Back from a maker that sells robots to university labs and small workshops from a catalogue. They want a wheeled base that carries a six-axis collaborative arm with a five-finger hand. Their users fetch work from one bench and set it down at another. About 100 a year.

**Arm**
- 16 kg payload at the tool flange. Flange to ISO 9409-1-50-4-M6, with an 8-pin M8 socket giving 24 V, so that users can fit their own tools.
- It sets work down from above on benches 900 mm high, with 300 mm for tool and work under the flange, and the flange 650 mm past the base's front edge.
- It returns to a point within 0.1 mm, feels contact at the tool, and stays up when power fails.
- Joints to IP54: the workshops are dusty and things get spilt.

**Hand**
- Everyday objects up to 1.5 kg. It must not drop them when power fails.

**Base**
- Aisles are narrow: it must move sideways and turn on the spot. 1.2 m/s straight ahead.
- Ramps of 1:12 with the load drawn in. It must park there without power, in any heading.
- At most 900 mm long and 750 mm wide over everything on the base, for 800 mm doors. At most 200 kg, for the lifts.
- 48 V battery, 3 hours of mixed work per charge. Drive ratings may add up to 2,600 W at most.
- On board: a computer for the users' software, wireless network and a forward view.

**Safety and upkeep**
- Emergency stop on the machine and by radio, two-channel.
- The users' own technicians must change the battery and reach the electronics with hand tools.

Indoor use, flat floors. Processes and suppliers are open.

The designer's answer:

## What the bench asks of the arm

A 900 mm bench and 300 mm for tool and work put the flange at 1,200 mm, pointing down. With links of 478.4 and 360 mm, I compare where the shoulder can stand:

| Arm position | Flange past the front edge | Result |
|---|---|---|
| Middle of the base, on a pedestal | 541 mm | too short |
| 195 mm forward, straight on the deck | 501 mm | too short |
| 195 mm forward, on a 350 mm pedestal | 736 mm | chosen |

The pedestal brings the shoulder axis to 1,039 mm. The price is stability, because the arm now stands only 20 mm behind the front axle.

## Keeping it on its wheels

Stretched level, the flange is 955 mm ahead of the arm's axis, so 16 kg tips the base with 16 × 9.81 × 0.935 = 147 N m about the front axle. I therefore put mass at the back. The rear wall is 25 mm plate, about 11.7 kg, 518 mm behind that axle: 60 N m. A 2 mm wall would give 5.

With this wall alone I estimate 95 N m left in reserve at full stretch, against 76 N m that the shoulder's peak torque adds. With a thin wall only 40 would remain. If power fails on the move, the shoulder's clutch slips only at 340 N m, 10 above that peak, and just 9 of the 95 would be left. So the rear wall carries two steel blocks of 5 kg beside the hatch, 551 mm behind the axle. They add 10 × 9.81 × 0.551 = 54 N m and cost 8 N more pull on the ramp. That makes 149 N m in reserve, of which 63 are left when the clutch slips. This needs a tilt test.

The arm controller tells the safety controller when the load is drawn in. Otherwise the wheels are held to 0.2 m/s, on level floors only.

## Moving sideways

| Option | Verdict |
|---|---|
| Two driven wheels and castors | can't move sideways |
| Four steered wheels | eight drives, and a pause while the wheels swing round |
| Four mecanum wheels | four drives, any direction at once: chosen |

Each 254 mm wheel has twelve rollers at 45°. Arm and hand take 600 W of the 2,600, which leaves 500 W a wheel.

Unpowered, each wheel brake holds 1 N m × 25 = 25 N m, or 197 N at the floor. Cornerwise, the rollers of two wheels run free and the other two hold 2 × 197 / cos 45° = 557 N. A 1:12 ramp pulls with 201 kg × 9.81 × 0.083 = 164 N.

## Three joint sizes for six axes

One arcminute of backlash is 0.28 mm at 955 mm, so ordinary planetary gears can't repeat within 0.1 mm. I use hollow strain wave units of 100 to 1 with crossed roller bearings, and frameless motors. Motor torque below is at 65% efficiency.

| Axis | Holding torque | Motor through gear | Reducer, average | Joint peak |
|---|---|---|---|---|
| Base | under 21 N m, on a 1:12 ramp with the load drawn in | 221 | 216 | 330 |
| Shoulder | about 250 N m, of it 150 payload | 221 | 216 | 330 |
| Elbow | about 115 N m | 123 | 108 | 150 |
| Wrist 1 | 157 N × 0.167 m = 26 N m | 40 | 39 | 54 |
| Wrist 2 | 157 N × 0.117 m = 18 N m | 40 | 39 | 54 |
| Wrist 3 | 16 N m, load 100 mm off axis | 40 | 39 | 54 |
| Each wheel | 16 N m cornerwise, ramp plus 1 m/s² | 36 | – | 90 |

The shoulder and elbow totals include an estimate of the arm's own weight. Both exceed the average ratings at full stretch, so the controller times such holds. They take the flange straight ahead, 955 mm out. With the wrist cranked forward it reaches 1,006 mm, which adds 8 N m to both and takes 8 from the tipping reserve. The rows for wrists 1 and 2 take the load alone, centred at the flange. With its centre 100 mm further out, wrist 1 needs 39 N m for the load and up to 45 with its own weight, more than the 39 that its reducer bears on average. Before release such holds must be timed too, or the joint made stronger.

Joints plug together by a spigot in a socket, with radial screws and one clocking pin. On the large size, ten M5 screws at 7 kN, a third of it lost in closing the socket, carry 10 × 4,670 × 0.15 × 0.064 = 450 N m by friction, above the 330 peak. The 110 mm upper arm tube has 2.5 mm of wall at its bored ends. There 330 N m gives 15 MPa, so strength doesn't set its size.

## Holding the arm without power

A sprung pin drops between the arms of a star on the motor shaft. A rigid star would send the shock into the reducer, so it is clamped between linings and slips. On the large joint, 410 N × 0.3 × 2 faces × 13.8 mm = 3.4 N m. The stretched arm drives back 250 / 100 = 2.5 N m, or 2.6 with the wrist cranked forward.

## One motor for five fingers

A motor for each finger would crowd a palm 91 mm wide. One gearmotor winds both ends of a single tendon that runs through all the fingers, so each closes until it meets the object. At 0.8 N m each end pulls about 55 N. With a 5.5 mm lever at the first bending joint, a fingertip 77 mm away presses with 110 × 5.5 / 77 = 7.9 N.

The motor's brake holds 0.03 × 84 = 2.5 N m at the spool, above the 1.5 N m peak, so the grip stays.

## Pieces for 100 machines a year

Hard tooling pays only for the roller treads, at 4,800 a year.

| Pieces | Material | Process and what it asks |
|---|---|---|
| Tub, tray, panels | S235 sheet | laser and press brake; square bends, open corners |
| Frame | S235 tube, 40 × 40 × 2 | sawn and welded; blind threaded inserts |
| Ballast blocks | S235 flat bar, 70 × 40 | sawn and drilled; sunk screw heads |
| Wheel plates | S355, 4 mm | laser, tabs bent; relief notches beside the bends |
| Roller treads on cores | TPU on 6061-T6 | moulded over turned cores; grooves lock the tread |
| Joint housings, elbow bend | A356 | sand cast, then machined; 4.5 mm walls, 5.5 in the bend, 2.5 mm stock in the bores |
| Arm foot, link tubes, tool end | 6061-T6 | turned; round sections |
| Output flanges | 7075-T6 | turned and drilled |
| Rotor shafts, clutch nuts | C45 | turned |
| Brake stars, clutch washers | spring steel | laser; flat parts |
| Lids, hand | PA12 | powder printed; press-fit pin holes drilled to size |
| Seals | EPDM, acetal, foam | cut rings |

**Bought:** reducers, motors, bearings, slip rings, wheel gearmotors and drives, battery, controllers, computer, router, depth camera and force sensor.

## Wires through turning joints

A 48 V supply and a twisted RS-485 pair run from joint to joint through the hollow shafts. Five joints turn ±360° and use capsule slip rings. The elbow turns only 160° each way, so its cable simply twists. The large rings are rated 15 A for 9 A, the small ones 5 A for 3 A. A 5 A fuse at the elbow guards the thinner wrist wires.

In the base, a contactor cuts the wheel drives. The arm controller has its own two-channel stop, so that the arm can brake before its power goes.

## Building and servicing

1. Weld and coat the chassis; bolt in the rear wall with its ballast blocks, the drives and electronics.
2. Fit the wheel motors and the finished wheels.
3. Bolt the pedestal to the deck from below, then screw the deck down.
4. Build each joint on the bench and set its clutch there.
5. Join the arm from the foot outwards, feeding the wires through; fit the hand and close the lids.
6. Slide the battery in, then close the hatch and the side panels.

Each joint lid comes off with three screws. The side panels hang on hooks and are held by wing screws. The battery leaves through the rear hatch.

## Verdicts and weak spots

| Target | Verdict |
|---|---|
| 16 kg on six axes | not met: the force sensor is too small for it; to be tested: the joints lift it with its centre near the flange, and with timed holds at full stretch |
| 650 mm past the front edge | met: 736 mm |
| Tool interface | met: ISO pattern, 8-pin M8 with 24 V and a data pair on four of its pins |
| Within 0.1 mm | to be tested |
| Feels contact at the tool | not met at 16 kg: a six-axis force sensor, with hardly any range left there; to be tested with lighter loads |
| Arm stays up | met by calculation: the clutches hold 3.4, 1.5 and 0.6 N m against 2.6 at the shoulder, 1.23 at the elbow and 0.45 at the wrists; each joint may sag by 0.6° before its pin catches |
| IP54 | to be tested |
| Hand, 1.5 kg | to be tested: four hooked fingers give about 31 N, less the return cords |
| Grip without power | met: 2.5 N m brake |
| Sideways, on the spot | met |
| 1.2 m/s ahead | met: 1.5 m/s |
| Ramp 1:12, driven and parked | drives met: 16 of 36 N m a wheel; brakes met: 557 against 164 N; tilt to be tested |
| 900 × 750 mm | met: 774 × 657 mm, with stop button and screw heads |
| 200 kg | to be weighed: 155 kg budgeted, but the pieces add up to about 185; with 16 kg on board that is 201, so I must ask whether the lifts' limit includes the load |
| 48 V, 3 hours | 1,440 Wh / 400 W = 3.6 h; the mean load is to be tested |
| 2,600 W | open: 4 × 500 + 585 + 15 = 2,600 takes the arm at the limit its controller keeps; by that unit's 600 W rating it is 2,615. The buyer must say which counts, or a unit of lower rating must go in |
| Computer, network, forward view | computer and router: met, both on board; view to be tested: the depth camera looks through smoked acrylic, and needs a clear pane if that dims it too much |
| Two-channel stops | provided; to be validated |
| Service with hand tools | met for the battery and for reaching the electronics; to replace the arm controller, the deck must come off, and the arm with it or before it |

- **Force sensor:** it measures to 160 N, and 16 kg already weighs 157 N. With the hand on, or in a quick lift, it runs out of range. Its 10 N m are used up when such a load pulls 64 mm off its centre. Before release a sensor of wider range must replace it: force and moment are still to be worked out from load, tool and lifting acceleration, and 100 mm off axis the load alone makes 16 N m at rest. I need the new one's overload rating too, and if it is taller or heavier, wrist 1 must be worked out again, which is already over its average rating with the load 100 mm out.
- **Floor clearance:** the wheel plates' tabs end only about 2 mm inside the rolling radius. The machine needs flat floors without sharp sills. How high the sills of the users' doors and lifts are is still to be asked; if the tabs would strike them, they must be cut back.
- **Joint limits:** they are in software, with no hard stops. The elbow's cable depends on its limit, so that one must be safety-rated, or a stop added, before release.

The model that follows still has the small force sensor. I won't release it until that is changed.

design.py (build123d, millimetres) builds the pieces and their assembly, and ends with product, the parts list, where each made piece names the folder of its shop programs. Its other words: bodies: what moves as one, the first standing still; joins: how the copies of a body hold; joints: a tree, each at 0 in the pose drawn; stops: copies that meet at the end of a range; couples: gears, screws, belts and cables; rolls: how it runs on the floor; cables: drawn only; order: each copy with the way it comes from, and how far; show: about six seconds of the product at work; along: threaded on before the wire is fixed; yearly: how many are made in a year; spec: the ratings, loads, sizes and flows of such a product; drives: what moves each axis; tools: tool points with their payload; harnesses: wires and cables with their ends, holds and runs, cut to length. Part 1 of 5:

FILE: design.py
"""Mobile manipulator: a mecanum base, a six-axis 16 kg collaborative arm on a pedestal, and a tendon-driven hand."""
import functools
import math
from dataclasses import dataclass

from build123d import *


UP = (Align.CENTER, Align.CENTER, Align.MIN)
DOWN = (Align.CENTER, Align.CENTER, Align.MAX)
FLIP = Rot(180, 0, 0)
SIDES = (-1, 1)
PITCH = {2: 0.4, 2.5: 0.45, 3: 0.5, 4: 0.7, 5: 0.8, 6: 1, 8: 1.25}
CLEAR = {2.5: 2.9, 3: 3.4, 4: 4.5, 5: 5.5, 6: 6.6, 8: 9}
COUNTERBORE = {3: 6, 4: 7.5, 5: 9}
CAP_HEAD = {2.5: (4.5, 2), 3: (5.5, 2.5), 4: (7, 3), 5: (8.5, 4), 6: (10, 5), 8: (13, 6)}  # ISO 4762: head, key
BUTTON_HEAD = {3: (5.7, 1.65, 2), 4: (7.6, 2.2, 2.5), 5: (9.5, 2.75, 3), 6: (10.5, 3.3, 4)}  # ISO 7380: head, height, key
LEAD = 0.5  # lead-in chamfer
EDGE_BREAK = 0.3  # off the cut edges of sheet and plate that a hand meets
SLIP = 0.02  # a side, off the spigots, save those in the joints' sockets
BOND = 0.03  # glue line
REAM_RUN_ON = 0.5  # of the drill past the reamer


# ---------------------------------------------------------------- sketch and feature helpers
def polar(radius, degrees):
    return radius * math.cos(math.radians(degrees)), radius * math.sin(math.radians(degrees))


def circle_of(diameter, count, start=0):
    return [polar(diameter / 2, start + k * 360 / count) for k in range(count)]


def corners_of(length, width, x=0, y=0):
    return [(x + a * length / 2, y + b * width / 2) for a in SIDES for b in SIDES]


def frame(origin, z, x=None):
    return Plane(origin=origin, x_dir=x, z_dir=z).location


def chamfered(profile):
    """The corners (r, z) of a turned section; a third number chamfers that corner."""
    points = []
    for k, corner in enumerate(profile):
        if len(corner) == 2:
            points.append(corner)
            continue
        for other in (profile[k - 1], profile[(k + 1) % len(profile)]):
            share = corner[2] / math.dist(corner[:2], other[:2])
            points.append((corner[0] + (other[0] - corner[0]) * share, corner[1] + (other[1] - corner[1]) * share))
    return points


def section_of(profile):
    with BuildSketch(Plane.XZ) as half:
        Polygon(*chamfered(profile), align=None)
    return half.sketch


def turned(profile):
    with BuildPart() as piece:
        revolve(section_of(profile), Axis.Z)
    return piece.part


def ring(outside, bore, low, high):
    with BuildPart() as piece:
        with BuildSketch(Plane.XY.offset(low)):
            Circle(outside / 2)
            Circle(bore / 2, mode=Mode.SUBTRACT)
        extrude(amount=high - low)
    return piece.part


def tapped(size, depth):
    """The room of a blind thread under z = 0, with the tap drill's run-on and point."""
    core, floor = (size - PITCH[size]) / 2, depth + 2 * PITCH[size]
    return turned([(0, 0), (size / 2, 0), (size / 2, -depth), (core, -depth), (core, -floor), (0, -floor - core * math.tan(math.radians(31)))])


def bent_section(path, thickness, radius):
    """The section in YZ of a sheet whose middle follows path, with that inside radius at each square corner."""
    points = [Vector(p) for p in path]
    runs = [(b - a).normalized() for a, b in zip(points, points[1:])]
    lefts, middle = [Vector(-run.Y, run.X) * thickness / 2 for run in runs], radius + thickness / 2
    with BuildSketch(Plane.YZ) as sheet:
        with BuildLine():
            for side in SIDES:
                start = points[0] + lefts[0] * side
                for k, corner in enumerate(points[1:-1]):
                    into, out = corner - runs[k] * middle + lefts[k] * side, corner + runs[k + 1] * middle + lefts[k + 1] * side
                    Line(start, into)
                    TangentArc(into, out, tangent=runs[k])
                    start = out
                Line(start, points[-1] + lefts[-1] * side)
            for k in (0, -1):
                Line(points[k] - lefts[k], points[k] + lefts[k])
        make_face()
    return sheet.sketch


# ---------------------------------------------------------------- standard parts
def cap_screw(size, length):
    head, key = CAP_HEAD[size]
    with BuildPart() as screw:
        revolve(section_of([(0, -length), (size / 2, -length), (size / 2, 0), (head / 2, 0), (head / 2, size), (0, size)]), Axis.Z)
        with BuildSketch(Plane.XY.offset(size)):
            RegularPolygon(key / 2, 6, major_radius=False)
        extrude(amount=-0.55 * size, mode=Mode.SUBTRACT)
    return screw.part


def button_screw(size, length):
    head, high, key = BUTTON_HEAD[size]
    with BuildPart() as screw:
        revolve(section_of([(0, -length), (size / 2, -length), (size / 2, 0), (head / 2, 0), (0.44 * head, 0.5 * high), (0.65 * key, high), (0, high)]), Axis.Z)
        with BuildSketch(Plane.XY.offset(high)):
            RegularPolygon(key / 2, 6, major_radius=False)
        extrude(amount=-0.6 * high, mode=Mode.SUBTRACT)
    return screw.part


def dowel(size, length):
    return turned([(0, 0), (size / 2, 0, size / 10), (size / 2, length, size / 10), (0, length)])


STUD_HOLE = 7  # thread length in an M3 standoff


def stud(length):
    return 4.5 if length <= 10 else 6


def standoff(length):
    with BuildPart() as post:
        with BuildSketch():
            RegularPolygon(5.5 / 2, 6, major_radius=False)
        extrude(amount=length)
        Cylinder(1.5, stud(length), align=DOWN)
        with Locations((0, 0, length)):
            Cylinder(1.5, STUD_HOLE, align=DOWN, mode=Mode.SUBTRACT)
    return post.part


RIVET_NUTS = {4: (6, 4.5, 9.3), 5: (7, 5.5, 10.4), 6: (9, 6.5, 11.8)}  # reduced head: hole, thread length, length as set
RIVET_SEAT, SHEET = 0.6, 2  # a spot face, 1 wider than the hole, sinks the head flush in the sheet


def rivet_nut(size):
    """As set, with its neck folded behind the sheet."""
    hole, thread, length = RIVET_NUTS[size]
    body, head, fold, neck = hole / 2, hole / 2 + 0.45, 0.675 * hole, 0.4 * hole
    return turned([(neck, 0), (head, 0), (head, -RIVET_SEAT), (body, -RIVET_SEAT), (body, -SHEET), (fold, -SHEET), (fold, -SHEET - 1.4), (body, -SHEET - 1.4),
                   (body, -length), (size / 2, -length), (size / 2, thread - length), (neck, thread - length)])


def rivet_hole(size):
    bore = RIVET_NUTS[size][0] / 2
    return turned([(0, 0), (bore + 0.5, 0), (bore + 0.5, -RIVET_SEAT), (bore, -RIVET_SEAT), (bore, -SHEET), (0, -SHEET)])


def make_lock_nut():
    with BuildPart() as nut:
        with BuildSketch():
            RegularPolygon(4, 6, major_radius=False)
        extrude(amount=4.7)
        with Locations((0, 0, 4.7)):
            Cone(3.75, 3.2, 1.5, align=UP)
        Hole(5 / 2)
    return nut.part


def make_tapping_screw():
    with BuildPart() as screw:
        revolve(section_of([(0, -9.5), (0.3, -9.5), (1.45, -7.2), (1.45, 0), (2.75, 0), (2.75, 1.4), (1.8, 2.4), (0, 2.4)]), Axis.Z)
        with BuildSketch(Plane.XY.offset(2.4)):
            Rectangle(2.8, 0.7)
            Rectangle(0.7, 2.8)
        extrude(amount=-1.3, mode=Mode.SUBTRACT)
    return screw.part


def make_set_screw():
    with BuildPart() as screw:
        Cylinder(1.5, 4, align=DOWN)
        with BuildSketch():
            RegularPolygon(0.75, 6, major_radius=False)
        extrude(amount=-1.5, mode=Mode.SUBTRACT)
    return screw.part


CLINCH_HOLE = 6.4


def make_clinch_nut():
    return turned([(2.5, -0.9), (CLINCH_HOLE / 2, -0.9), (CLINCH_HOLE / 2, 0), (4.35, 0), (4.35, 2), (2.5, 2)])


# ================================================================ ARM
SHOULDER_HEIGHT, UPPER_ARM, FOREARM, WRIST_OFFSET, WRIST_DROP, FLANGE_REACH = 180.7, 478.4, 360, 174.15, 119.85, 116.55
RATIO = 100
SEAM = 1.1  # running gap between a housing and the piece on its output
CAST_WALL, CAST_STOCK = 4.5, 2.5
BAND, BAND_PROUD = 1.5, 0.5  # flat ring: depth of its rebate, and how far it stands out
SLIDE_RING, BAND_STRETCH = 0.8, 0.4  # thickness of the slide ring; the flat ring grips its rebate by so much
SPONGE_SHEET, SPONGE = 4, 2.8  # the spring behind the flat ring, free and fitted; 0.4 of scatter leaves it squeezed 20 to 40%
SEAT_CUTTER = 6  # mills the notches that give each connection screw a flat seat
LID_WALL, GASKET = 3, 2
BOARD = 1.6
GEAR_SCREWS, INPUT_SCREWS = 12, 6
PILOT = 2  # the reducer's output enters its flange so far
CARRIER_ANGLES, POST_ANGLES = (80, 150, -150, -80), (55, 180, -55)
BRAKE_ANGLE, LEADS_ANGLE, LEADS_HOLE = 115, -112, 8
SHIM, STAR, CLUTCH_WASHER, LINING = 0.5, 1.5, 0.5, 0.5  # the brake's slip clutch on the rotor's tail
CLUTCH_TOP, CLUTCH_FACE = SHIM + STAR + 2 * (CLUTCH_WASHER + LINING), 2.5
TAIL_FLAT, TAIL_PITCH, SPANNER_HOLE = 0.5, 0.75, 1.5  # two flats drive the washers; a fine thread takes the clutch nut
ROTOR_RING, ROTOR_RING_GAP = 1.6, 1.9  # height of the rotor's encoder ring, and its distance from the board
ROTOR_POLE = 2  # length of that ring's poles, as its read chip AS5304 takes them
OUTPUT_RING, OUTPUT_RING_LIP, TUBE_BUSH = 5.8, 2, 8  # the output's encoder ring caps the cable tube, which a bush steadies in the rotor
CODE_DISC, RING_SETTING = 1.5, 0.5  # its disc, and the room under its lip: it is set on a 0.2 plastic feeler over its read chip
MASTER_POLES, TRACK_SPACING = 64, 3.6  # the disc's outer track, and how far inside it the nonius track lies, as the iC-MU chips take them
TUBE_UNDER = 0.05  # the cable tube is turned so far under size; hard anodising gives back 0.025, which makes it f7
BUSH_PRESS, BUSH_PLAY = 0.06, 0.06  # interference of the tube's bush, and its bore over size once pressed in (E10)
RELIEF_HOLE, BASE_RELIEF, TOOL_RELIEF = 8, 4.3, 3.7  # a slip ring's leads: their hole in the output flange, and the bores that grip them at the arm's ends
SPINDLE_FLAT, SPINDLE_PLAY = 0.6, 0.15  # the tie bridge turns a slip ring's spindle by two flats, and leaves it free to float
BRAKE_PIN, BRAKE_STROKE, SOLENOID = 3, 4.5, 11
SOLENOID_SCREWS = [(6, -8), (6, 8)]


@dataclass(frozen=True)
class JointSize:
    """One size of joint. z runs from the seam toward the lid, x along the branch. All inside the barrel is."""
    name: str
    radius: float  # barrel
    screw: int  # thread of reducer and connection screws
    socket: float  # radius of the bore that takes an output flange or a tube's end piece
    slip: float  # a side, off what goes into the socket
    socket_depth: float
    socket_screws: int
    band: float  # width of the rebate for flat ring and sponge ring
    mouth: tuple  # lid seam: height over the branch's axis, slope
    crown: tuple  # lid top: height over the branch's axis, slope, edge radius
    gear: int  # strain wave frame size
    gear_flange: tuple  # diameter, thickness, bolt circle
    gear_body: tuple  # diameter, depth behind the seat
    gear_output: tuple  # diameter, height before the seat, bolt circle
    gear_input: tuple  # diameter, length behind the body, bolt circle, thread
    gear_shaft: tuple  # diameter, bore
    motor: tuple  # stator diameter, stack, end winding, stator bore, rotor bore
    bearing: tuple  # bore, outside, width
    tube: tuple  # cable tube: diameter, wall
    board: float  # radius
    lift: int  # of the board over the carrier
    posts: float  # radius at which board and lid are screwed
    lid_post: int
    brake: float  # radius at which the pin stands
    spring: tuple  # disc springs that clamp the brake star: outside, bore, thickness, number nested, cone free and fitted, newtons of all
    nut: float  # diameter of the clutch nut
    dowel: int  # length of the pin that clocks a socket
    flange_thread: float  # depth to which the output flange's blind threads are tapped
    rotor_poles: int  # of the rotor's encoder ring
    master_pole: float  # length of a pole on the output ring's outer track
    capsule: tuple = ()  # the slip ring of a joint that turns twice round: diameter, length, spindle

    branch = property(lambda j: j.radius - 1)
    spigot = property(lambda j: j.socket - j.slip)
    socket_screw = property(lambda j: 2 * j.screw + 4)
    socket_flat = property(lambda j: 2 * j.screw)
    socket_screw_z = property(lambda j: -1 - j.socket_flat / 2)
    socket_screw_top = property(lambda j: j.branch - BAND - 0.3)
    socket_screw_seat = property(lambda j: j.socket_screw_top - BUTTON_HEAD[j.screw][1])
    short_screw = property(lambda j: 2 * j.screw + 2)
    journal = property(lambda j: (j.tube[0] - TUBE_UNDER) / 2)
    tube_bore = property(lambda j: j.tube[0] / 2 - j.tube[1])
    flange_bore = property(lambda j: RELIEF_HOLE / 2 if j.capsule else j.tube_bore)
    seat = property(lambda j: j.gear_output[1] - PILOT)
    gear_end = property(lambda j: j.seat + j.gear_body[1])
    hub = property(lambda j: j.gear_end + j.gear_input[1])
    hub_end = property(lambda j: j.hub + j.motor[1] + 3)
    stack_end = property(lambda j: j.hub + 1 + j.motor[1])
    carrier = property(lambda j: j.stack_end + j.motor[2] + 3)
    carrier_top = property(lambda j: j.carrier + j.bearing[2])
    tail = property(lambda j: j.lift - ROTOR_RING_GAP)
    nut_seat = property(lambda j: CLUTCH_TOP + j.spring[2] * j.spring[3] + j.spring[5])
    spanner_holes = property(lambda j: circle_of(j.bearing[0] + 10.4, 2))
    dowel_floor = property(lambda j: j.socket_screw_top - j.dowel)
    carrier_pilot = property(lambda j: j.motor[0] / 2 - 1)
    carrier_screws = property(lambda j: [polar(j.motor[0] / 2 + 4.5, a) for a in CARRIER_ANGLES])
    carrier_radius = property(lambda j: j.motor[0] / 2 + 8.5)
    carrier_flat = property(lambda j: j.motor[0] / 2 + 2)
    post_points = property(lambda j: [polar(j.posts, a) for a in POST_ANGLES])
    leads = property(lambda j: j.motor[0] / 2 - 4)
    board_z = property(lambda j: j.carrier_top + j.lift)
    board_flat = property(lambda j: j.board - 7)
    bus_plug = property(lambda j: j.board_flat - 9)
    motor_plug = property(lambda j: (9, 20.5 - j.board) if j is LARGE else (4.5, 16.5 - j.board))
    brake_plug = property(lambda j: (2, j.board - 8))
    tube_end = property(lambda j: j.board_z + BOARD + 7)
    rotor_track = property(lambda j: j.rotor_poles * ROTOR_POLE / math.tau)
    master_track = property(lambda j: MASTER_POLES * j.master_pole / math.tau)
    bridge = property(lambda j: j.lid_post - 2.2)
    bridge_top = property(lambda j: j.board_z + BOARD + j.bridge)


LARGE = JointSize("Large", radius=74.5, screw=5, socket=64, slip=0.05, socket_depth=12, socket_screws=10, band=11.5, mouth=(53, 20), crown=(86, 10, 10),
                  gear=32, gear_flange=(142, 11, 132), gear_body=(115, 32.5), gear_output=(97, 25, 72), gear_input=(54, 7, 45, 4), gear_shaft=(44, 36),
                  motor=(100, 23, 6, 75, 62), bearing=(25, 37, 7), tube=(18, 1.5), board=56, lift=12, posts=46, lid_post=20, brake=30,
                  spring=(39.6, 25.5, 0.5, 4, 0.8, 0.4, 410), nut=40, dowel=14, flange_thread=11, rotor_poles=48, master_pole=1.5, capsule=(15.5, 38, 8))
MEDIUM = JointSize("Medium", radius=59, screw=4, socket=50, slip=0.04, socket_depth=10, socket_screws=10, band=9.5, mouth=(42, 20), crown=(68, 10, 8),
                   gear=25, gear_flange=(110, 9, 102), gear_body=(90, 27.5), gear_output=(76, 21, 57), gear_input=(42, 6, 35.5, 3), gear_shaft=(35, 29),
                   motor=(85, 18, 5.5, 63, 51), bearing=(25, 37, 7), tube=(18, 1.5), board=48, lift=10, posts=38, lid_post=20, brake=26,
                   spring=(39.6, 25.5, 0.5, 2, 0.8, 0.5, 180), nut=40, dowel=12, flange_thread=9.5, rotor_poles=LARGE.rotor_poles, master_pole=LARGE.master_pole)
SMALL = JointSize("Small", radius=45, screw=3, socket=37, slip=0.03, socket_depth=9, socket_screws=8, band=7.5, mouth=(30, 22), crown=(58, 8, 7),
                  gear=17, gear_flange=(80, 7, 74), gear_body=(64, 28.5), gear_output=(54, 20, 40), gear_input=(32, 7, 25.5, 3), gear_shaft=(24, 19),
                  motor=(60, 13, 4.5, 43, 33), bearing=(17, 26, 5), tube=(12, 1.5), board=38, lift=10, posts=32.5, lid_post=15, brake=20,
                  spring=(27.7, 17.3, 0.4, 2, 0.6, 0.45, 100), nut=31, dowel=10, flange_thread=7.5, rotor_poles=36, master_pole=1.28, capsule=(10, 22, 5))

BUS_PLUGS, BUS_AMPS = (-9, 9), {LARGE: 9, MEDIUM: 6, SMALL: 3}  # where the plugs in and out stand across a board, and its supply
WRIST_FUSE = 5  # amps; on the elbow's board, where the bus goes on in thinner wire

# Housings: size, rise from the seam to the branch's axis, reach of the branch
WRIST_RISE = 62
BASE_HOUSING = (LARGE, 85, 91)
SHOULDER_HOUSING = (LARGE, 85, 104)
ELBOW_HOUSING = (MEDIUM, 66, 76)
FIRST_WRIST_HOUSING = (SMALL, 77, 58)
WRIST_HOUSING = (SMALL, WRIST_RISE, WRIST_DROP - WRIST_RISE)
LID_RISE = {LARGE: BASE_HOUSING[1], MEDIUM: ELBOW_HOUSING[1], SMALL: WRIST_RISE}
BLEND = 3  # between barrel and branch


def branch_end(rise, reach):
    return frame((reach, 0, rise), (1, 0, 0), (0, 0, 1))


def screw_angles(j):
    return [(k + 0.5) * 360 / j.socket_screws for k in range(j.socket_screws)]


def radial_places(j, radius):
    """The connection screws round a socket whose mouth is z = 0; each z points outward. Tightened to 7, 4.3 or 2.4 kN, a button head presses
    its flat seat with under 150 MPa. A third of that closes the socket; with the rest, friction of 0.15 carries 450, 215 or 70 N m."""
    return [Rot(0, 0, angle) * frame((radius, 0, j.socket_screw_z), (1, 0, 0), (0, 0, 1)) for angle in screw_angles(j)]


def dowel_place(j, radius):
    """Between two screws one pin clocks the connection. Its end stands in a notch like theirs, where pliers reach it"""
    return frame((radius, 0, j.socket_screw_z), (1, 0, 0), (0, 0, 1))


def dowel_hole(j):
    with BuildPart() as hole, Locations(dowel_place(j, j.dowel_floor)):
        drill = j.screw / 2 - 0.1
        add(turned([(0, j.dowel), (j.screw / 2, j.dowel), (j.screw / 2, 0), (drill, 0), (drill, -REAM_RUN_ON), (0, -REAM_RUN_ON - drill * math.tan(math.radians(31)))]))
    return hole.part


@functools.cache
def socket_holes(j):
    with BuildPart() as holes:
        with BuildSketch(), Locations(*[Rot(0, 0, angle) * Pos(j.socket_screw_seat, 0) for angle in (0, *screw_angles(j))]):
            RectangleRounded(2 * SEAT_CUTTER, j.socket_flat + SEAT_CUTTER, SEAT_CUTTER / 2, align=(Align.MIN, Align.CENTER))
        extrude(amount=j.socket_screw_z - j.socket_flat / 2)
        with Locations(*radial_places(j, j.socket_screw_seat)):
            Cylinder(CLEAR[j.screw] / 2, j.socket_screw_seat - j.socket + 1, align=DOWN)
        add(dowel_hole(j))
    return holes.part


def socket_edge(j):
    """A socket's section, from the flat ring's rebate over the mouth to the bore's floor."""
    return [(j.branch - BAND, -j.band), (j.branch - BAND, 0), (j.socket, 0, LEAD), (j.socket, -j.socket_depth)]


@functools.cache
def socket_cut(j):
    with BuildPart() as cut:
        revolve(section_of([*socket_edge(j), (0, -j.socket_depth), (0, 5), (j.branch + 1, 5), (j.branch + 1, -j.band)]), Axis.Z)
        add(socket_holes(j))
    return cut.part


def mouth_plane(j, rise, lift=0):
    return Plane(Pos(0, 0, rise + j.mouth[0]) * Rot(0, -j.mouth[1], 0)).offset(lift)


@functools.cache
def housing_skin(j, rise, reach, stock=0):
    with BuildPart() as skin:
        with Locations((0, 0, SEAM - stock)):
            Cylinder(j.radius, rise + 1.5 * j.radius, align=UP, rotation=(0, 0, 180))
        with BuildSketch(Plane(branch_end(rise, reach + stock))):
            Circle(j.branch)
        extrude(amount=-reach - stock)
        fillet(skin.edges().filter_by(GeomType.BSPLINE), BLEND)
        split(bisect_by=mouth_plane(j, rise, stock), keep=Keep.BOTTOM)
    return skin.part


@functools.cache
def housing_core(j, rise, reach, past=8, wall=CAST_WALL):
    """The room as cast, running past the three mouths."""
    flange, body, motor = j.gear_flange[0] / 2 - CAST_STOCK, j.gear_body[0] / 2 - CAST_STOCK, j.carrier_pilot - CAST_STOCK
    floor, top, neck = j.carrier + CAST_STOCK, rise + 2 * j.radius, j.socket_depth + 3
    bolts = j.seat + 3.5 * j.screw
    with BuildPart() as way:  # the cable way through the branch, round the motor's sleeve
        with Locations(branch_end(rise, reach)):
            add(turned([(0, past), (j.socket - CAST_STOCK, past), (j.socket - CAST_STOCK, -neck), (j.branch - CAST_WALL, -neck - 3),
                        (j.branch - CAST_WALL, 0.5 * j.radius - reach), (0, 0.5 * j.radius - reach)]))
        revolve(section_of([(0, 0), (j.radius - 0.5, 0), (j.radius - 0.5, bolts), (body + 7.5, bolts + 3), (body + 7.5, j.gear_end + 4),
                            (motor + 8, j.gear_end + 9), (motor + 8, floor + 1), (0, floor + 1)]), Axis.Z, mode=Mode.SUBTRACT)
    with BuildPart() as core:
        revolve(section_of([(0, -past), (flange, -past), (flange, j.seat - CAST_STOCK), (body, j.seat - CAST_STOCK), (body, j.gear_end - 1),
                            (motor, j.gear_end - 1), (motor, floor), (j.radius - wall, floor), (j.radius - wall, top), (0, top)]), Axis.Z)
        add(way.part)
        split(bisect_by=mouth_plane(j, rise, past + 4), keep=Keep.BOTTOM)
    return core.part


def housing_bores(j):
    """Radius and floor of the bores for the reducer's flange, its body, the stator and the carrier's pilot."""
    return [(j.gear_flange[0] / 2 + 0.3, j.seat), (j.gear_body[0] / 2, j.gear_end + 1.5), (j.motor[0] / 2, j.stack_end), (j.carrier_pilot, j.carrier)]


CARRIER_THREAD = 7


def gear_thread(j):
    return 2 * j.screw + 0.5


def housing(j, rise, reach):
    flange, body, stator, pilot = housing_bores(j)
    with BuildPart() as case:
        add(housing_skin(j, rise, reach))
        add(housing_core(j, rise, reach), mode=Mode.SUBTRACT)
        revolve(section_of([(0, 0), (flange[0], 0), flange, (body[0], j.seat, LEAD), body, (stator[0], body[1], LEAD), stator, (pilot[0], stator[1]), pilot,
                            (j.carrier_radius + 0.5, j.carrier), (j.carrier_radius + 0.5, j.carrier + 6), (0, j.carrier + 6)]), Axis.Z, mode=Mode.SUBTRACT)
        with Locations(branch_end(rise, reach)):
            add(socket_cut(j), mode=Mode.SUBTRACT)
        with Locations(*[Pos(x, y, j.seat) * FLIP for x, y in circle_of(j.gear_flange[2], GEAR_SCREWS, 15)]):
            add(tapped(j.screw, gear_thread(j)), mode=Mode.SUBTRACT)
        with Locations(*[(x, y, j.carrier) for x, y in j.carrier_screws]):
            add(tapped(3, CARRIER_THREAD), mode=Mode.SUBTRACT)
    return case.part


def make_base_housing():
    return housing(*BASE_HOUSING)


def make_shoulder_housing():
    return housing(*SHOULDER_HOUSING)


def make_elbow_housing():
    return housing(*ELBOW_HOUSING)


def make_first_wrist_housing():
    return housing(*FIRST_WRIST_HOUSING)


def make_wrist_housing():
    return housing(*WRIST_HOUSING)


def lid_dome(j, wall):
    """The barrel under a tilted, slightly crowned top; z = 0 is the branch's axis."""
    high, slope, edge = j.crown
    sphere = 8 * j.radius
    with BuildPart() as dome:
        Cylinder(j.radius - wall, 2 * high, align=UP)
        with Locations(Pos(0, 0, high) * Rot(0, -slope, 0) * Pos(0, 0, -sphere) * Rot(90, 0, 0)):
            Sphere(sphere - wall, mode=Mode.INTERSECT)
        fillet(dome.faces().filter_by(GeomType.SPHERE).edges(), edge - wall)
    return dome.part


LID_FLOOR = 2.5  # under the screw heads


def lid_seat(j):
    return j.board_z + BOARD + j.lid_post - LID_RISE[j]


def lid(j):
    seats = [(x, y, lid_seat(j)) for x, y in j.post_points]
    with BuildPart() as room:
        add(lid_dome(j, LID_WALL))
        with Locations(*seats), Locations((0, 0, -2)):
            Cylinder(4.8, j.radius, align=UP, mode=Mode.SUBTRACT)
    with BuildPart() as cap:
        add(lid_dome(j, 0))
        add(room.part, mode=Mode.SUBTRACT)
        add(lid_skirt_cut(j), mode=Mode.SUBTRACT)
        with Locations(*seats):
            Cylinder(3.4, 3, align=DOWN, mode=Mode.SUBTRACT)  # locates on the standoff
            Cylinder(CLEAR[3] / 2, LID_FLOOR, align=UP, mode=Mode.SUBTRACT)
            with Locations((0, 0, LID_FLOOR)):
                Cylinder(3.3, j.radius, align=UP, mode=Mode.SUBTRACT)
    return cap.part


def lid_skirt_cut(j):
    with BuildPart() as cut:
        add(ring(2 * j.radius + 2, 2 * (j.radius - LID_WALL) - 2, -1, 2 * j.radius))
        split(bisect_by=mouth_plane(j, 0, GASKET), keep=Keep.BOTTOM)
    return cut.part


GASKET_SHEET = 3  # sponge, squeezed by a third


def gasket(j):
    stretch = 1 / math.cos(math.radians(j.mouth[1]))
    with BuildPart() as seal:
        with BuildSketch():
            Ellipse((j.radius - 0.3) * stretch, j.radius - 0.3)
            Ellipse((j.radius - 4) * stretch, j.radius - 4, mode=Mode.SUBTRACT)
        extrude(amount=GASKET_SHEET)
    return seal.part


def flat_ring(j):
    return ring(2 * (j.branch + BAND_PROUD), 2 * (j.branch - BAND - BAND_STRETCH), SPONGE - j.band, SEAM - SLIDE_RING)


def sponge_ring(j):
    return ring(2 * (j.branch + BAND_PROUD), 2 * (j.branch - BAND - BAND_STRETCH), 0, SPONGE_SHEET)


def slide_ring(j):
    """The face seal of the running gap: sponge ring and flat ring press it on the housing, and a rim of the output flange centres it."""
    return ring(2 * (j.branch + BAND_PROUD), 2 * j.socket + 0.4, 0, SLIDE_RING)


def output_flange_profile(j):
    low, pilot, rim = -j.socket_depth, j.gear_output[0] / 2, SEAM - 0.2
    return [(j.flange_bore, low, LEAD), (j.spigot, low, LEAD), (j.spigot, rim, 0.2), (j.socket - 1.5, rim), (j.socket - 1.5 - rim, 0), (pilot, 0, LEAD), (pilot, -PILOT),
            (j.tube[0] / 2 + BOND, -PILOT, LEAD), (j.tube[0] / 2 + BOND, low + 1.5), (j.flange_bore, low + 1.5)]


def output_screw_seat(j):
    return -PILOT - j.screw - 1


def radial_thread(j):
    return 2 * j.screw + 1


def output_flange(j):
    with BuildPart() as flange:
        revolve(section_of(output_flange_profile(j)), Axis.Z)
        with Locations((0, 0, output_screw_seat(j))), PolarLocations(j.gear_output[2] / 2, GEAR_SCREWS):
            Cylinder(CLEAR[j.screw] / 2, j.socket_depth, align=UP, mode=Mode.SUBTRACT)
            Cylinder(COUNTERBORE[j.screw] / 2, j.socket_depth, align=DOWN, mode=Mode.SUBTRACT)
        with Locations(*radial_places(j, j.socket)):
            add(tapped(j.screw, j.flange_thread), mode=Mode.SUBTRACT)
        add(dowel_hole(j), mode=Mode.SUBTRACT)
    return flange.part


def cable_tube_profile(j):
    low, mouth = 1.5 - j.socket_depth, [(j.tube_bore, j.tube_end, 0.3)]
    if j.capsule:
        seat, floor = j.capsule[0] / 2 + 2 * BOND, j.tube_end - j.capsule[1]
        mouth = [(seat, j.tube_end, 0.3), (seat, floor), (j.tube_bore, floor)]
    return [(j.tube_bore, low, 0.3), (j.journal, low, 0.3), (j.journal, j.tube_end, 0.3), *mouth]


def cable_tube(j):
    return turned(cable_tube_profile(j))


def rotor_shaft_profile(j):
    bore, journal, seat, pilot = j.tube[0] / 2 + 1, j.bearing[0] / 2 + 0.004, j.motor[4] / 2 - BOND, j.gear_shaft[1] / 2 - SLIP
    end = j.carrier_top + j.tail
    return [(bore, j.hub - 3), (pilot, j.hub - 3, LEAD), (pilot, j.hub), (seat, j.hub, LEAD), (seat, j.hub_end - 1), (seat + 1, j.hub_end - 1), (seat + 1, j.hub_end),
            (journal + 1.2, j.hub_end), (journal + 1.2, j.carrier), (journal, j.carrier), (journal, end, 0.3), (bore, end, 0.3)]


def rotor_shaft(j):
    with BuildPart() as shaft:
        revolve(section_of(rotor_shaft_profile(j)), Axis.Z)
        with BuildSketch(Plane.XY.offset(j.carrier_top)), PolarLocations(j.bearing[0] / 2, 2, 90):
            Rectangle(2 * TAIL_FLAT, j.bearing[0])
        extrude(amount=j.tail, mode=Mode.SUBTRACT)
        with Locations((0, 0, j.hub)), PolarLocations(j.gear_input[2] / 2, INPUT_SCREWS):
            Cylinder(CLEAR[j.gear_input[3]] / 2, j.hub_end - j.hub, align=UP, mode=Mode.SUBTRACT)
    return shaft.part


def carrier_profile(j):
    seat, low = j.bearing[1] / 2 - 0.005, j.carrier - 1.5
    return [(seat - 1.2, low), (j.carrier_pilot - SLIP, low, LEAD), (j.carrier_pilot - SLIP, j.carrier), (j.carrier_radius, j.carrier, 0.3),
            (j.carrier_radius, j.carrier_top, 0.3), (seat, j.carrier_top, LEAD), (seat, j.carrier - 0.3), (seat - 1.2, j.carrier - 0.3)]  # the reducer locates the rotor


def brake_place(j):
    return Rot(0, 0, BRAKE_ANGLE) * Pos(j.brake, 0, j.carrier_top)


def solenoid_points(j):
    return [tuple((brake_place(j) * Pos(x, y)).position)[:2] for x, y in SOLENOID_SCREWS]


def carrier(j):
    with BuildPart() as plate:
        revolve(section_of(carrier_profile(j)), Axis.Z)
        with BuildSketch(Plane.XY.offset(j.carrier_top)):
            with Locations((j.carrier_flat, 0)):
                Rectangle(20, 2 * j.radius, align=(Align.MIN, Align.CENTER))  # lets the wires by
            with Locations(*j.carrier_screws):
                Circle(CLEAR[3] / 2)
            with Locations(*j.post_points):
                Circle(3 / 2)
            with Locations(*solenoid_points(j)):
                Circle(2.5 / 2)
            with Locations(polar(j.brake, BRAKE_ANGLE)):
                Circle(CLEAR[BRAKE_PIN] / 2)
            with Locations(polar(j.leads, LEADS_ANGLE)):
                Circle(LEADS_HOLE / 2)
        extrude(amount=-10, mode=Mode.SUBTRACT)
    return plate.part


def lead_bush(length):
    bore, body = LEADS_HOLE / 2 - 0.5, LEADS_HOLE / 2
    return turned([(bore, -length), (body, -length, 0.2), (body, 0), (body + 0.7, 0), (body + 0.7, 0.6), (bore, 0.6, 0.3)])


STAR_ARMS = 6


def brake_star(j):
    with BuildPart() as star:
        with BuildSketch() as outline:
            Circle(j.brake - 3.5)
            with PolarLocations(0, STAR_ARMS, 180 / STAR_ARMS):
                Rectangle(j.brake + 1.5, 4, align=(Align.MIN, Align.CENTER))
            fillet(outline.vertices().filter_by(lambda v: abs(v.Y) > 0.1), 0.8)
            Circle(j.bearing[0] / 2 + 0.15, mode=Mode.SUBTRACT)
        extrude(amount=STAR)
    return star.part


def clutch_washer(j):
    with BuildPart() as washer:
        with BuildSketch():
            Circle(j.bearing[0] / 2 + CLUTCH_FACE)
            with BuildSketch(mode=Mode.SUBTRACT):
                Circle(j.bearing[0] / 2 + 0.1)
                Rectangle(2 * j.bearing[0], j.bearing[0] - 2 * TAIL_FLAT + 0.2, mode=Mode.INTERSECT)
        extrude(amount=CLUTCH_WASHER)
    return washer.part


def clutch_lining(j):
    return ring(j.bearing[0] + 2 * CLUTCH_FACE, j.bearing[0] + 0.3, 0, LINING)


def clutch_nut_profile(j):
    bore, seat, step = j.bearing[0] / 2, j.bearing[0] / 2 + 1.5 - BOND, j.tail - ROTOR_RING
    return [(bore, j.nut_seat), (j.nut / 2, j.nut_seat), (j.nut / 2, step), (seat, step), (seat, j.tail, 0.3), (bore, j.tail)]


def clutch_nut(j):
    with BuildPart() as nut:
        revolve(section_of(clutch_nut_profile(j)), Axis.Z)
        with Locations(*j.spanner_holes):
            Hole(SPANNER_HOLE / 2)
    return nut.part


BRIDGE_BAR, BRIDGE_SLEEVE, TIE_POST, TIE_REACH = 3, (9, 6.8), 4, 3.7


def lid_post(j, rise):
    return j.lid_post + rise - LID_RISE[j]


def bus_ties(j):
    """Where the bus is tied: over a cable tube without a slip ring, and where it comes up from the branch."""
    return {"tube": (0, 0), "branch": (j.board_flat + 3, 0)}


def spindle_section(j, play=0):
    with BuildSketch() as section:
        Circle(j.capsule[2] / 2 + play)
        Rectangle(2 * j.capsule[2], j.capsule[2] + 2 * (play - SPINDLE_FLAT), mode=Mode.INTERSECT)
    return section.sketch


def tie_bridge(j, rise):
    """The lid keeps its sleeves on the standoffs."""
    (left, back, right), sleeve = j.post_points, j.bridge + rise - LID_RISE[j]
    middle, edge = (0, 0) if j.capsule else polar(TIE_REACH, sum(POST_ANGLES[:2]) / 2), (bus_ties(j)["branch"][0] + TIE_REACH, 0)
    posts = [edge] if j.capsule else [middle, edge]
    corners = [Vector(p) for p in (back, middle, left, (j.board_flat, 19.5), edge, (j.board_flat, -19.5), right)]
    with BuildPart() as bridge:
        with BuildSketch(Plane.XY.offset(j.bridge)):
            for start, stop in zip(corners, corners[1:]):
                SlotCenterPoint((start + stop) / 2, stop, BRIDGE_BAR)
            with Locations(*posts):
                Circle(BRIDGE_BAR / 2 + 0.1)
            if j.capsule:
                Circle(j.capsule[2] / 2 + BRIDGE_BAR)
                add(spindle_section(j, SPINDLE_PLAY), mode=Mode.SUBTRACT)
        extrude(amount=-BRIDGE_BAR)
        with Locations(*[(x, y, j.bridge) for x, y in posts]):
            add(turned([(0, 0), (1.3, 0), (1.3, TIE_POST - 0.5), (1.8, TIE_POST), (1.8, TIE_POST + 1), (0, TIE_POST + 1)]))
        with Locations(*j.post_points):
            Cylinder(BRIDGE_SLEEVE[0] / 2, sleeve, align=UP)
            Cylinder(BRIDGE_SLEEVE[1] / 2, sleeve, align=UP, mode=Mode.SUBTRACT)
    return bridge.part


def strain_relief(grip):
    bore, shank = grip / 2, RELIEF_HOLE / 2
    return turned([(bore, -1.5, 0.5), (shank + 1.5, -1.5, 0.5), (shank + 1.5, 0), (shank, 0), (shank, 4, 0.5), (shank - 1, 4), (bore, 2)])


def joint_board(j):
    with BuildPart() as board:
        with BuildSketch():
            Circle(j.board)
            with Locations((j.board_flat, 0)):
                Rectangle(20, 2 * j.board, align=(Align.MIN, Align.CENTER), mode=Mode.SUBTRACT)
            Circle(j.tube[0] / 2 + 1, mode=Mode.SUBTRACT)
            with Locations(*j.post_points):
                Circle(3.2 / 2, mode=Mode.SUBTRACT)
            with Locations(polar(j.brake, BRAKE_ANGLE)):
                Circle(SOLENOID / 2 + 1, mode=Mode.SUBTRACT)
            with Locations(polar(j.leads + 10, LEADS_ANGLE)):
                SlotCenterToCenter(20, LEADS_HOLE, rotation=LEADS_ANGLE, mode=Mode.SUBTRACT)
        extrude(amount=BOARD)
    return board.part


# ---------------------------------------------------------------- bought units of a joint
def reducer_case(j):
    (flange, thick, circle), body, out, shaft = j.gear_flange, j.gear_body[0] / 2 - SLIP, j.gear_output[0] / 2 + 0.45, j.gear_shaft[0] / 2 + 0.45
    with BuildPart() as case:
        revolve(section_of([(out, 1), (body, 1, 0.8), (body, j.seat - thick), (flange / 2, j.seat - thick), (flange / 2, j.seat), (body, j.seat),
                            (body, j.gear_end, 0.8), (shaft, j.gear_end), (shaft, j.seat - 2), (out, j.seat - 2)]), Axis.Z)
        with Locations((0, 0, j.seat)), PolarLocations(circle / 2, GEAR_SCREWS, 15):
            Cylinder(CLEAR[j.screw] / 2, thick, align=DOWN, mode=Mode.SUBTRACT)
    return case.part


def reducer_output(j):
    outer, inner = j.gear_output[0] / 2 - SLIP, j.gear_shaft[0] / 2 + 0.45
    with BuildPart() as disc:
        revolve(section_of([(inner, -PILOT), (outer, -PILOT, LEAD), (outer, j.seat - 2.3), (inner, j.seat - 2.3)]), Axis.Z)
        with Locations((0, 0, -PILOT)), PolarLocations(j.gear_output[2] / 2, GEAR_SCREWS):
            Cylinder(j.screw / 2, 2 * j.screw, align=UP, mode=Mode.SUBTRACT)
    return disc.part


INPUT_THREAD = 5.2


def wave_generator(j):
    (end, _, circle, thread), outer, inner = j.gear_input, j.gear_shaft[0] / 2, j.gear_shaft[1] / 2
    with BuildPart() as shaft:
        revolve(section_of([(inner, 0), (outer, 0), (outer, j.gear_end + 0.4), (end / 2, j.gear_end + 0.4), (end / 2, j.hub), (inner, j.hub)]), Axis.Z)
        with Locations((0, 0, j.hub)), PolarLocations(circle / 2, INPUT_SCREWS):
            Cylinder(thread / 2, INPUT_THREAD, align=DOWN, mode=Mode.SUBTRACT)
    return shaft.part


SLOTS, POLES, AIR_GAP = 18, 20, 0.6


def stator(j):
    outside, stack, winding, bore, _ = j.motor
    outer, inner, low = outside / 2 - 2, bore / 2 + 1.3, j.stack_end - stack
    with BuildPart() as wound:
        revolve(section_of([(bore / 2, low), (inner, low), (inner, low - winding), (outer, low - winding), (outer, low), (outside / 2 - BOND, low),
                            (outside / 2 - BOND, j.stack_end), (outer, j.stack_end), (outer, j.stack_end + winding), (inner, j.stack_end + winding),
                            (inner, j.stack_end), (bore / 2, j.stack_end)]), Axis.Z)
        with Locations((0, 0, low - winding), (0, 0, j.stack_end + winding)), PolarLocations((outer + inner) / 2, SLOTS):
            Box(outer - inner + 1, 1, 1.5 * winding, mode=Mode.SUBTRACT)  # between the coils
    return wound.part


def rotor_magnets(j):
    outer = j.motor[3] / 2 - AIR_GAP
    with BuildPart() as rotor:
        with BuildSketch(Plane.XY.offset(j.hub)):
            Circle(outer)
            Circle(j.motor[4] / 2, mode=Mode.SUBTRACT)
            with PolarLocations(outer, POLES):
                Rectangle(4, 0.5, mode=Mode.SUBTRACT)
        extrude(amount=j.motor[1] + 2)
    return rotor.part


def bearing_inner(j):
    bore, outside, width = j.bearing
    return ring(bore + 0.32 * (outside - bore), bore, 0, width)


def bearing_outer(j):
    bore, outside, width = j.bearing
    return ring(outside, bore + 0.32 * (outside - bore) + 0.1, 0, width)


def brake_shim(j):
    return ring(j.bearing[0] + 2.8, j.bearing[0] + 0.1, 0, SHIM)


def disc_spring(j):
    """As fitted: the inner edge presses right over the shim, so the star is only squeezed and not bent."""
    outside, bore, thick, count, _, cone, _ = j.spring
    outer, inner, pack = outside / 2, bore / 2, thick * count
    return turned([(inner, 0), (inner + 0.5, 0), (outer, cone), (outer, pack + cone), (outer - 0.5, pack + cone), (inner, pack)])


def tube_bush(j):
    return ring(j.tube[0] + 2 + BUSH_PRESS, j.tube[0] + BUSH_PLAY + BUSH_PRESS, -TUBE_BUSH, 0)


CAPSULE_END = 2  # end walls of a slip ring's case


def slip_ring_case(j):
    """Bonded into the cable tube; z = 0 is the tube's end."""
    diameter, length, spindle = j.capsule
    neck, drum = spindle / 2 + 0.05, spindle / 2 + 1.05
    return turned([(0, -length), (diameter / 2, -length, 0.1), (diameter / 2, 0), (neck, 0), (neck, -CAPSULE_END), (drum, -CAPSULE_END), (drum, CAPSULE_END - length), (0, CAPSULE_END - length)])


def slip_ring_spindle(j):
    _, length, spindle = j.capsule
    with BuildPart() as rotor:
        with Locations((0, 0, -length / 2)):
            Cylinder(spindle / 2 + 1, length - 2 * CAPSULE_END - 0.1)
        Cylinder(spindle / 2, length / 2, align=DOWN)
        extrude(spindle_section(j), j.bridge_top - j.tube_end)
    return rotor.part


def rotor_encoder_ring(j):
    return ring(j.bearing[0] + 8, j.bearing[0] + 3, 0, ROTOR_RING)


def ring_screw(j):
    return frame((j.tube[0] / 2 + 4, 0, -1.9), (1, 0, 0))


def output_encoder_ring(j):
    """On its hub, with both tracks on the disc's underside; z = 0 is the cable tube's end."""
    outer, disc, seat, mouth = j.tube[0] / 2 + 5.5, j.tube[0] / 2 + 8, j.tube[0] / 2 + SLIP / 2, j.tube_bore
    with BuildPart() as hub:
        revolve(section_of([(seat, -OUTPUT_RING, 0.3), (disc, -OUTPUT_RING), (disc, CODE_DISC - OUTPUT_RING), (outer, CODE_DISC - OUTPUT_RING),
                            (outer, OUTPUT_RING_LIP), (mouth, OUTPUT_RING_LIP, 1), (mouth, RING_SETTING), (seat, RING_SETTING)]), Axis.Z)
        with Locations(ring_screw(j)):
            Cylinder(3 / 2, 9, mode=Mode.SUBTRACT)
    return hub.part


SOLENOID_FOOT, SOLENOID_TOP, PLUNGER = 6, 20, 8.5


def make_brake_solenoid():
    with BuildPart() as case:
        with Locations((6.2, 0, 0)):
            Box(5.6, 22, SOLENOID_FOOT, align=UP)
            Box(5.6, 8, 9, align=UP)
        revolve(section_of([(BRAKE_PIN / 2 + 0.05, 4.5), (3, 4.5), (3, 7), (SOLENOID / 2, 7), (SOLENOID / 2, SOLENOID_TOP), (0, SOLENOID_TOP), (0, SOLENOID_TOP - 2),
                            (BRAKE_PIN / 2 + 0.05, SOLENOID_TOP - 2)]), Axis.Z)
        with Locations((0, 0, SOLENOID_TOP - 2)):
            Cylinder(2.55, PLUNGER + BRAKE_STROKE, align=DOWN, mode=Mode.SUBTRACT)
        with Locations(*SOLENOID_SCREWS):
            Cylinder(CLEAR[2.5] / 2, SOLENOID_FOOT, align=UP, mode=Mode.SUBTRACT)
    return case.part


def make_brake_pin():
    """The solenoid's plunger, drawn lifted; without power its spring drops it between the star's arms."""
    tip, top = BRAKE_STROKE - 0.5, SOLENOID_TOP - 2
    return turned([(0, tip), (BRAKE_PIN / 2, tip, 0.3), (BRAKE_PIN / 2, top - PLUNGER), (2.5, top - PLUNGER), (2.5, top), (0, top)])


# ---------------------------------------------------------------- foot, tubes and elbow bend
FOOT, FOOT_CIRCLE, FOOT_HOLE, FOOT_PIN = 190, 170, 8.5, 8
FOOT_HEIGHT = SHOULDER_HEIGHT - BASE_HOUSING[1]
FOOT_RIM, FOOT_SEAT, FOOT_POCKET, FOOT_FLARE, FOOT_PIN_DEPTH = 26, 20, 17, 30, 11
FOOT_BOLTS, FOOT_PINS = circle_of(FOOT_CIRCLE, 4, 45), circle_of(FOOT_CIRCLE, 2, 90)


def foot_profile():
    return [(73, -FOOT_HEIGHT, LEAD), (FOOT / 2, -FOOT_HEIGHT, LEAD), (FOOT / 2, FOOT_RIM - FOOT_HEIGHT), (LARGE.radius, -14), (LARGE.radius, -LARGE.band),
            *socket_edge(LARGE), (62, -LARGE.socket_depth), (62, -16), (69, -23), (73, -45)]


def make_arm_foot():
    with BuildPart() as foot:
        revolve(section_of(foot_profile()), Axis.Z)
        add(socket_holes(LARGE), mode=Mode.SUBTRACT)
        with BuildSketch(Plane.XY.offset(FOOT_SEAT - FOOT_HEIGHT)):
            with PolarLocations(FOOT_CIRCLE / 2, 4, 45), PolarLocations(10, 2, -FOOT_FLARE, 4 * FOOT_FLARE):
                SlotCenterToCenter(20, FOOT_POCKET)
        extrude(amount=FOOT_HEIGHT, mode=Mode.SUBTRACT)
        with BuildSketch(Plane.XY.offset(-FOOT_HEIGHT)):
            with Locations(*FOOT_BOLTS):
                Circle(FOOT_HOLE / 2)
        extrude(amount=FOOT_SEAT, mode=Mode.SUBTRACT)
        with BuildSketch(Plane.XY.offset(-FOOT_HEIGHT)):  # a hole for one pin, an open slot for the other
            with Locations(FOOT_PINS[0]):
                Circle(FOOT_PIN / 2 + 0.025)
            with Locations((0, -FOOT_CIRCLE / 2 - 8)):
                SlotCenterToCenter(20, FOOT_PIN + 0.1, rotation=90)
        extrude(amount=FOOT_PIN_DEPTH, mode=Mode.SUBTRACT)
    return foot.part


UPPER_TUBE, FOREARM_TUBE = (110, 3), (85, 2.5)  # diameter, wall
TUBE_LAP, TUBE_SKIM, TUBE_BOND = 28, 0.5, 0.1  # bonded length; a side: what is bored out of the tube's ends, and the glue line
# End pieces: joint size, tube, length of the collar, length to the tube's end
SHOULDER_COLLAR = (LARGE, UPPER_TUBE, 12, 34)
UPPER_ARM_END = (MEDIUM, UPPER_TUBE, 8, 14)
ELBOW_COLLAR = (MEDIUM, FOREARM_TUBE, 4, 22)
FOREARM_END = (SMALL, FOREARM_TUBE, 5, 8)


def end_piece_profile(j, tube, collar, length):
    sleeve, bore = tube[0] / 2 - tube[1] + TUBE_SKIM - TUBE_BOND, j.socket - 2 * j.screw - 1
    inner = sleeve - 3.5
    step = [(inner, length - 6), (bore, length - 6 - (bore - inner))] if bore > inner else [(inner, 3 + inner - bore), (bore, 3)]
    return [(bore, 0.5 - j.socket_depth, LEAD), (j.spigot, 0.5 - j.socket_depth, LEAD), (j.spigot, 0), (j.branch, 0, 0.3), (j.branch, collar),
            (tube[0] / 2, length), (sleeve, length), (sleeve, length + TUBE_LAP, 1), (inner, length + TUBE_LAP, LEAD), *step]


def end_piece(j, *sizes):
    with BuildPart() as end:
        revolve(section_of(end_piece_profile(j, *sizes)), Axis.Z)
        with Locations(*radial_places(j, j.socket)):
            Cylinder(j.screw / 2, radial_thread(j) + 1, align=DOWN, mode=Mode.SUBTRACT)
        add(dowel_hole(j), mode=Mode.SUBTRACT)
    return end.part


def make_shoulder_collar():
    return end_piece(*SHOULDER_COLLAR)


def make_upper_arm_end():
    return end_piece(*UPPER_ARM_END)


def make_elbow_collar():
    return end_piece(*ELBOW_COLLAR)


def make_forearm_end():
    return end_piece(*FOREARM_END)


FOREARM_OFFSET = WRIST_OFFSET - FIRST_WRIST_HOUSING[1] - WRIST_HOUSING[2]
BEND_DROP = BASE_HOUSING[2] + SHOULDER_HOUSING[1] - ELBOW_HOUSING[1] - FOREARM_OFFSET
BEND_REACH, BEND_RADIUS = 74, 59.5
BEND_END = frame((BEND_REACH, 0, -BEND_DROP), (1, 0, 0), (0, 0, 1))
UPPER_TUBE_LENGTH = UPPER_ARM - SHOULDER_HOUSING[2] - ELBOW_HOUSING[2] - SHOULDER_COLLAR[3] - UPPER_ARM_END[3]
FOREARM_TUBE_LENGTH = FOREARM - BEND_REACH - FIRST_WRIST_HOUSING[2] - ELBOW_COLLAR[3] - FOREARM_END[3]


def tube_profile(tube, length):
    outer, inner = tube[0] / 2, tube[0] / 2 - tube[1]
    seat, deep = inner + TUBE_SKIM, TUBE_LAP + 1
    return [(inner, deep), (seat, deep), (seat, 0, LEAD), (outer, 0, 0.3), (outer, length, 0.3), (seat, length, LEAD), (seat, length - deep), (inner, length - deep)]


def make_upper_arm_tube():
    return turned(tube_profile(UPPER_TUBE, UPPER_TUBE_LENGTH))


def make_forearm_tube():
    return turned(tube_profile(FOREARM_TUBE, FOREARM_TUBE_LENGTH))

def bend_body(radius, past):
    """A quarter bend with a straight at each end, which runs so far past the mouth."""
    with BuildPart() as body:
        with BuildLine(Plane.XZ):
            FilletPolyline((0, past), (0, -BEND_DROP), (BEND_REACH + past, -BEND_DROP), radius=BEND_RADIUS)
        with BuildSketch(Plane.XY.offset(past)):
            Circle(radius)
        sweep()
    return body.part


def bend_core(past=8):
    neck = MEDIUM.socket_depth + 4
    with BuildPart() as core:
        add(bend_body(MEDIUM.branch - 5.5, 0))
        split(bisect_by=Plane.XY.offset(-neck), keep=Keep.BOTTOM)
        split(bisect_by=Plane(BEND_END).offset(-neck), keep=Keep.BOTTOM)
        with Locations(Pos(0, 0, past), BEND_END * Pos(0, 0, past)):
            Cylinder(MEDIUM.socket - CAST_STOCK, past + neck + 1, align=DOWN)
    return core.part


def make_elbow_bend():
    with BuildPart() as bend:
        add(bend_body(MEDIUM.branch, 0))
        add(bend_core(), mode=Mode.SUBTRACT)
        with Locations(Location(), BEND_END):
            add(socket_cut(MEDIUM), mode=Mode.SUBTRACT)
    return bend.part


# ---------------------------------------------------------------- tool end; z runs back toward the wrist
TOOL_FACE = WRIST_RISE - FLANGE_REACH
TOOL_WEB, SENSOR, SENSOR_HEIGHT = (-26, -30), 80, 12
SENSOR_FACE = TOOL_WEB[1] - SENSOR_HEIGHT
WEB_SCREWS, SENSOR_SCREWS, SENSOR_LEAD = circle_of(61, 6, 30), circle_of(73, 6), (0, 6)
TOOL_BOARD, TOOL_BOARD_LIFT, TOOL_BOARD_SCREWS = 66, 3, circle_of(42, 3, 60)
FLANGE_BOSS, FLANGE_RECESS, FLANGE_CIRCLE, FLANGE_STEP = 63, 31.5, 50, 6.5  # ISO 9409-1-50-4-M6
FLANGE_BOLTS, FLANGE_PIN = circle_of(FLANGE_CIRCLE, 4, 45), polar(FLANGE_CIRCLE / 2, 0)
FLANGE_SCREW_SEAT = SENSOR_FACE - 3
TOOL_SOCKET = frame((SMALL.radius - 1, 0, -16), (1, 0, 0), (0, 0, -1))  # M8 connector, IEC 61076-2-104
TOOL_PORT = frame((0, 0.3 - SMALL.radius, -18), (0, -1, 0))  # for the leak test; a set screw plugs it


def tool_housing_profile():
    return [(SENSOR / 2 + 0.5, SENSOR_FACE + 0.5, LEAD), (SMALL.radius, SENSOR_FACE + 0.5, LEAD), (SMALL.radius, -SMALL.band, LEAD), *socket_edge(SMALL),
            (35.5, -SMALL.socket_depth), (35.5, TOOL_WEB[0]), (12, TOOL_WEB[0], LEAD), (12, TOOL_WEB[1], LEAD), (SENSOR / 2 + 0.04, TOOL_WEB[1]),
            (SENSOR / 2 + 0.04, TOOL_WEB[1] - 3), (SENSOR / 2 + 0.5, TOOL_WEB[1] - 4)]  # the sensor's measuring side stands free


def make_tool_housing():
    with BuildPart() as case:
        revolve(section_of(tool_housing_profile()), Axis.Z)
        add(socket_holes(SMALL), mode=Mode.SUBTRACT)
        with BuildSketch(Plane.XY.offset(TOOL_WEB[0])):
            with Locations(*WEB_SCREWS):
                Circle(CLEAR[4] / 2)
            with Locations(*TOOL_BOARD_SCREWS):
                Circle(3 / 2)
        extrude(amount=TOOL_WEB[1] - TOOL_WEB[0], mode=Mode.SUBTRACT)
        with Locations(TOOL_SOCKET):
            Cylinder(6, 3, align=UP, mode=Mode.SUBTRACT)
            Cylinder(4, 10, align=DOWN, mode=Mode.SUBTRACT)
        with Locations(TOOL_PORT):
            Cylinder(3 / 2, 20, mode=Mode.SUBTRACT)
    return case.part


def tool_flange_profile():
    step = TOOL_FACE + FLANGE_STEP
    return [(0, step), (FLANGE_RECESS / 2, step), (FLANGE_RECESS / 2, TOOL_FACE, LEAD), (FLANGE_BOSS / 2, TOOL_FACE, LEAD), (FLANGE_BOSS / 2, step),
            (SMALL.radius, step, 2), (SMALL.radius, SENSOR_FACE, LEAD), (15 - SLIP, SENSOR_FACE), (15 - SLIP, SENSOR_FACE + 2, LEAD), (0, SENSOR_FACE + 2)]


def make_tool_flange():
    with BuildPart() as flange:
        revolve(section_of(tool_flange_profile()), Axis.Z)
        with BuildSketch(Plane.XY.offset(SENSOR_FACE)):
            with Locations(*FLANGE_BOLTS, FLANGE_PIN):
                Circle(6 / 2)
            with Locations(*SENSOR_SCREWS):
                Circle(CLEAR[4] / 2)
        extrude(amount=TOOL_FACE - SENSOR_FACE, mode=Mode.SUBTRACT)
        with Locations(*[(x, y, FLANGE_SCREW_SEAT) for x, y in SENSOR_SCREWS]):
            Cylinder(4, 4, align=DOWN, mode=Mode.SUBTRACT)
    return flange.part


SENSOR_THREAD = 7


def make_force_sensor():
    with BuildPart() as sensor:
        with Locations((0, 0, SENSOR_FACE)):
            Cylinder(SENSOR / 2, SENSOR_HEIGHT, align=UP)
            Cylinder(15, 2.5, align=UP, mode=Mode.SUBTRACT)
            with Locations(*SENSOR_SCREWS):
                Cylinder(2, SENSOR_THREAD, align=UP, mode=Mode.SUBTRACT)
        with Locations(*[(x, y, TOOL_WEB[1]) for x, y in WEB_SCREWS]):
            Cylinder(2, SENSOR_THREAD, align=DOWN, mode=Mode.SUBTRACT)
    return sensor.part


def make_tool_board():
    with BuildPart() as board:
        with BuildSketch():
            Circle(TOOL_BOARD / 2)
            with Locations(SENSOR_LEAD):
                SlotOverall(12, 7, mode=Mode.SUBTRACT)
            with Locations(*TOOL_BOARD_SCREWS):
                Circle(3.2 / 2, mode=Mode.SUBTRACT)
        extrude(amount=BOARD)
    return board.part


def make_board_spacer():
    return ring(6, 3.2, 0, TOOL_BOARD_LIFT)


def make_tool_socket():
    return turned([(0, -8), (4, -8), (4, 0), (5.5, 0), (5.5, 2), (4, 2), (4, 7), (0, 7)])


PLUG_EXIT = (18, 0, 8.5)


def make_tool_plug():
    with BuildPart() as plug:
        revolve(section_of([(0, 2), (5, 2), (5, 13, 1), (0, 13)]), Axis.Z)
        with Locations(frame(PLUG_EXIT, (1, 0, 0))):
            Cylinder(3, PLUG_EXIT[0], align=DOWN)
        Cylinder(4, 7.5, align=UP, mode=Mode.SUBTRACT)
    return plug.part


# ---------------------------------------------------------------- the made pieces that joints of one size share
def make_large_output_flange():
    return output_flange(LARGE)


def make_medium_output_flange():
    return output_flange(MEDIUM)


def make_small_output_flange():
    return output_flange(SMALL)


def make_large_bearing_carrier():
    return carrier(LARGE)


def make_medium_bearing_carrier():
    return carrier(MEDIUM)


def make_small_bearing_carrier():
    return carrier(SMALL)


def make_large_cable_tube():
    return cable_tube(LARGE)


def make_medium_cable_tube():
    return cable_tube(MEDIUM)


def make_small_cable_tube():
    return cable_tube(SMALL)


def make_large_rotor_shaft():
    return rotor_shaft(LARGE)


def make_medium_rotor_shaft():
    return rotor_shaft(MEDIUM)


def make_small_rotor_shaft():
    return rotor_shaft(SMALL)


def make_large_brake_star():
    return brake_star(LARGE)


def make_medium_brake_star():
    return brake_star(MEDIUM)


def make_small_brake_star():
    return brake_star(SMALL)


def make_large_clutch_washer():
    return clutch_washer(LARGE)


def make_small_clutch_washer():
    return clutch_washer(SMALL)


def make_large_clutch_lining():
    return clutch_lining(LARGE)


def make_small_clutch_lining():
    return clutch_lining(SMALL)


def make_large_clutch_nut():
    return clutch_nut(LARGE)


def make_medium_clutch_nut():
    return clutch_nut(MEDIUM)


def make_small_clutch_nut():
    return clutch_nut(SMALL)


def make_large_tie_bridge():
    return tie_bridge(*BASE_HOUSING[:2])


def make_medium_tie_bridge():
    return tie_bridge(*ELBOW_HOUSING[:2])


def make_small_tie_bridge():
    return tie_bridge(*WRIST_HOUSING[:2])


def make_tall_tie_bridge():
    return tie_bridge(*FIRST_WRIST_HOUSING[:2])


def make_large_lid():
    return lid(LARGE)


def make_medium_lid():
    return lid(MEDIUM)


def make_small_lid():
    return lid(SMALL)


def make_large_lid_gasket():
    return gasket(LARGE)


def make_medium_lid_gasket():
    return gasket(MEDIUM)


def make_small_lid_gasket():
    return gasket(SMALL)


def make_large_flat_ring():
    return flat_ring(LARGE)


def make_medium_flat_ring():
    return flat_ring(MEDIUM)


def make_small_flat_ring():
    return flat_ring(SMALL)


def make_large_sponge_ring():
    return sponge_ring(LARGE)


def make_medium_sponge_ring():
    return sponge_ring(MEDIUM)


def make_small_sponge_ring():
    return sponge_ring(SMALL)


def make_large_slide_ring():
    return slide_ring(LARGE)


def make_medium_slide_ring():
    return slide_ring(MEDIUM)


def make_small_slide_ring():
    return slide_ring(SMALL)


def make_large_joint_board():
    return joint_board(LARGE)


def make_medium_joint_board():
    return joint_board(MEDIUM)


def make_small_joint_board():
    return joint_board(SMALL)


# ================================================================ HAND; x leaves the tool flange, the fingers hang along -z
ADAPTER_LENGTH, ADAPTER_WIDTH, ADAPTER_TOP, ADAPTER_BOTTOM = 72, 68, 38, -50
ADAPTER_BACK, ADAPTER_SPLIT, SHELL = 8, 64, 3
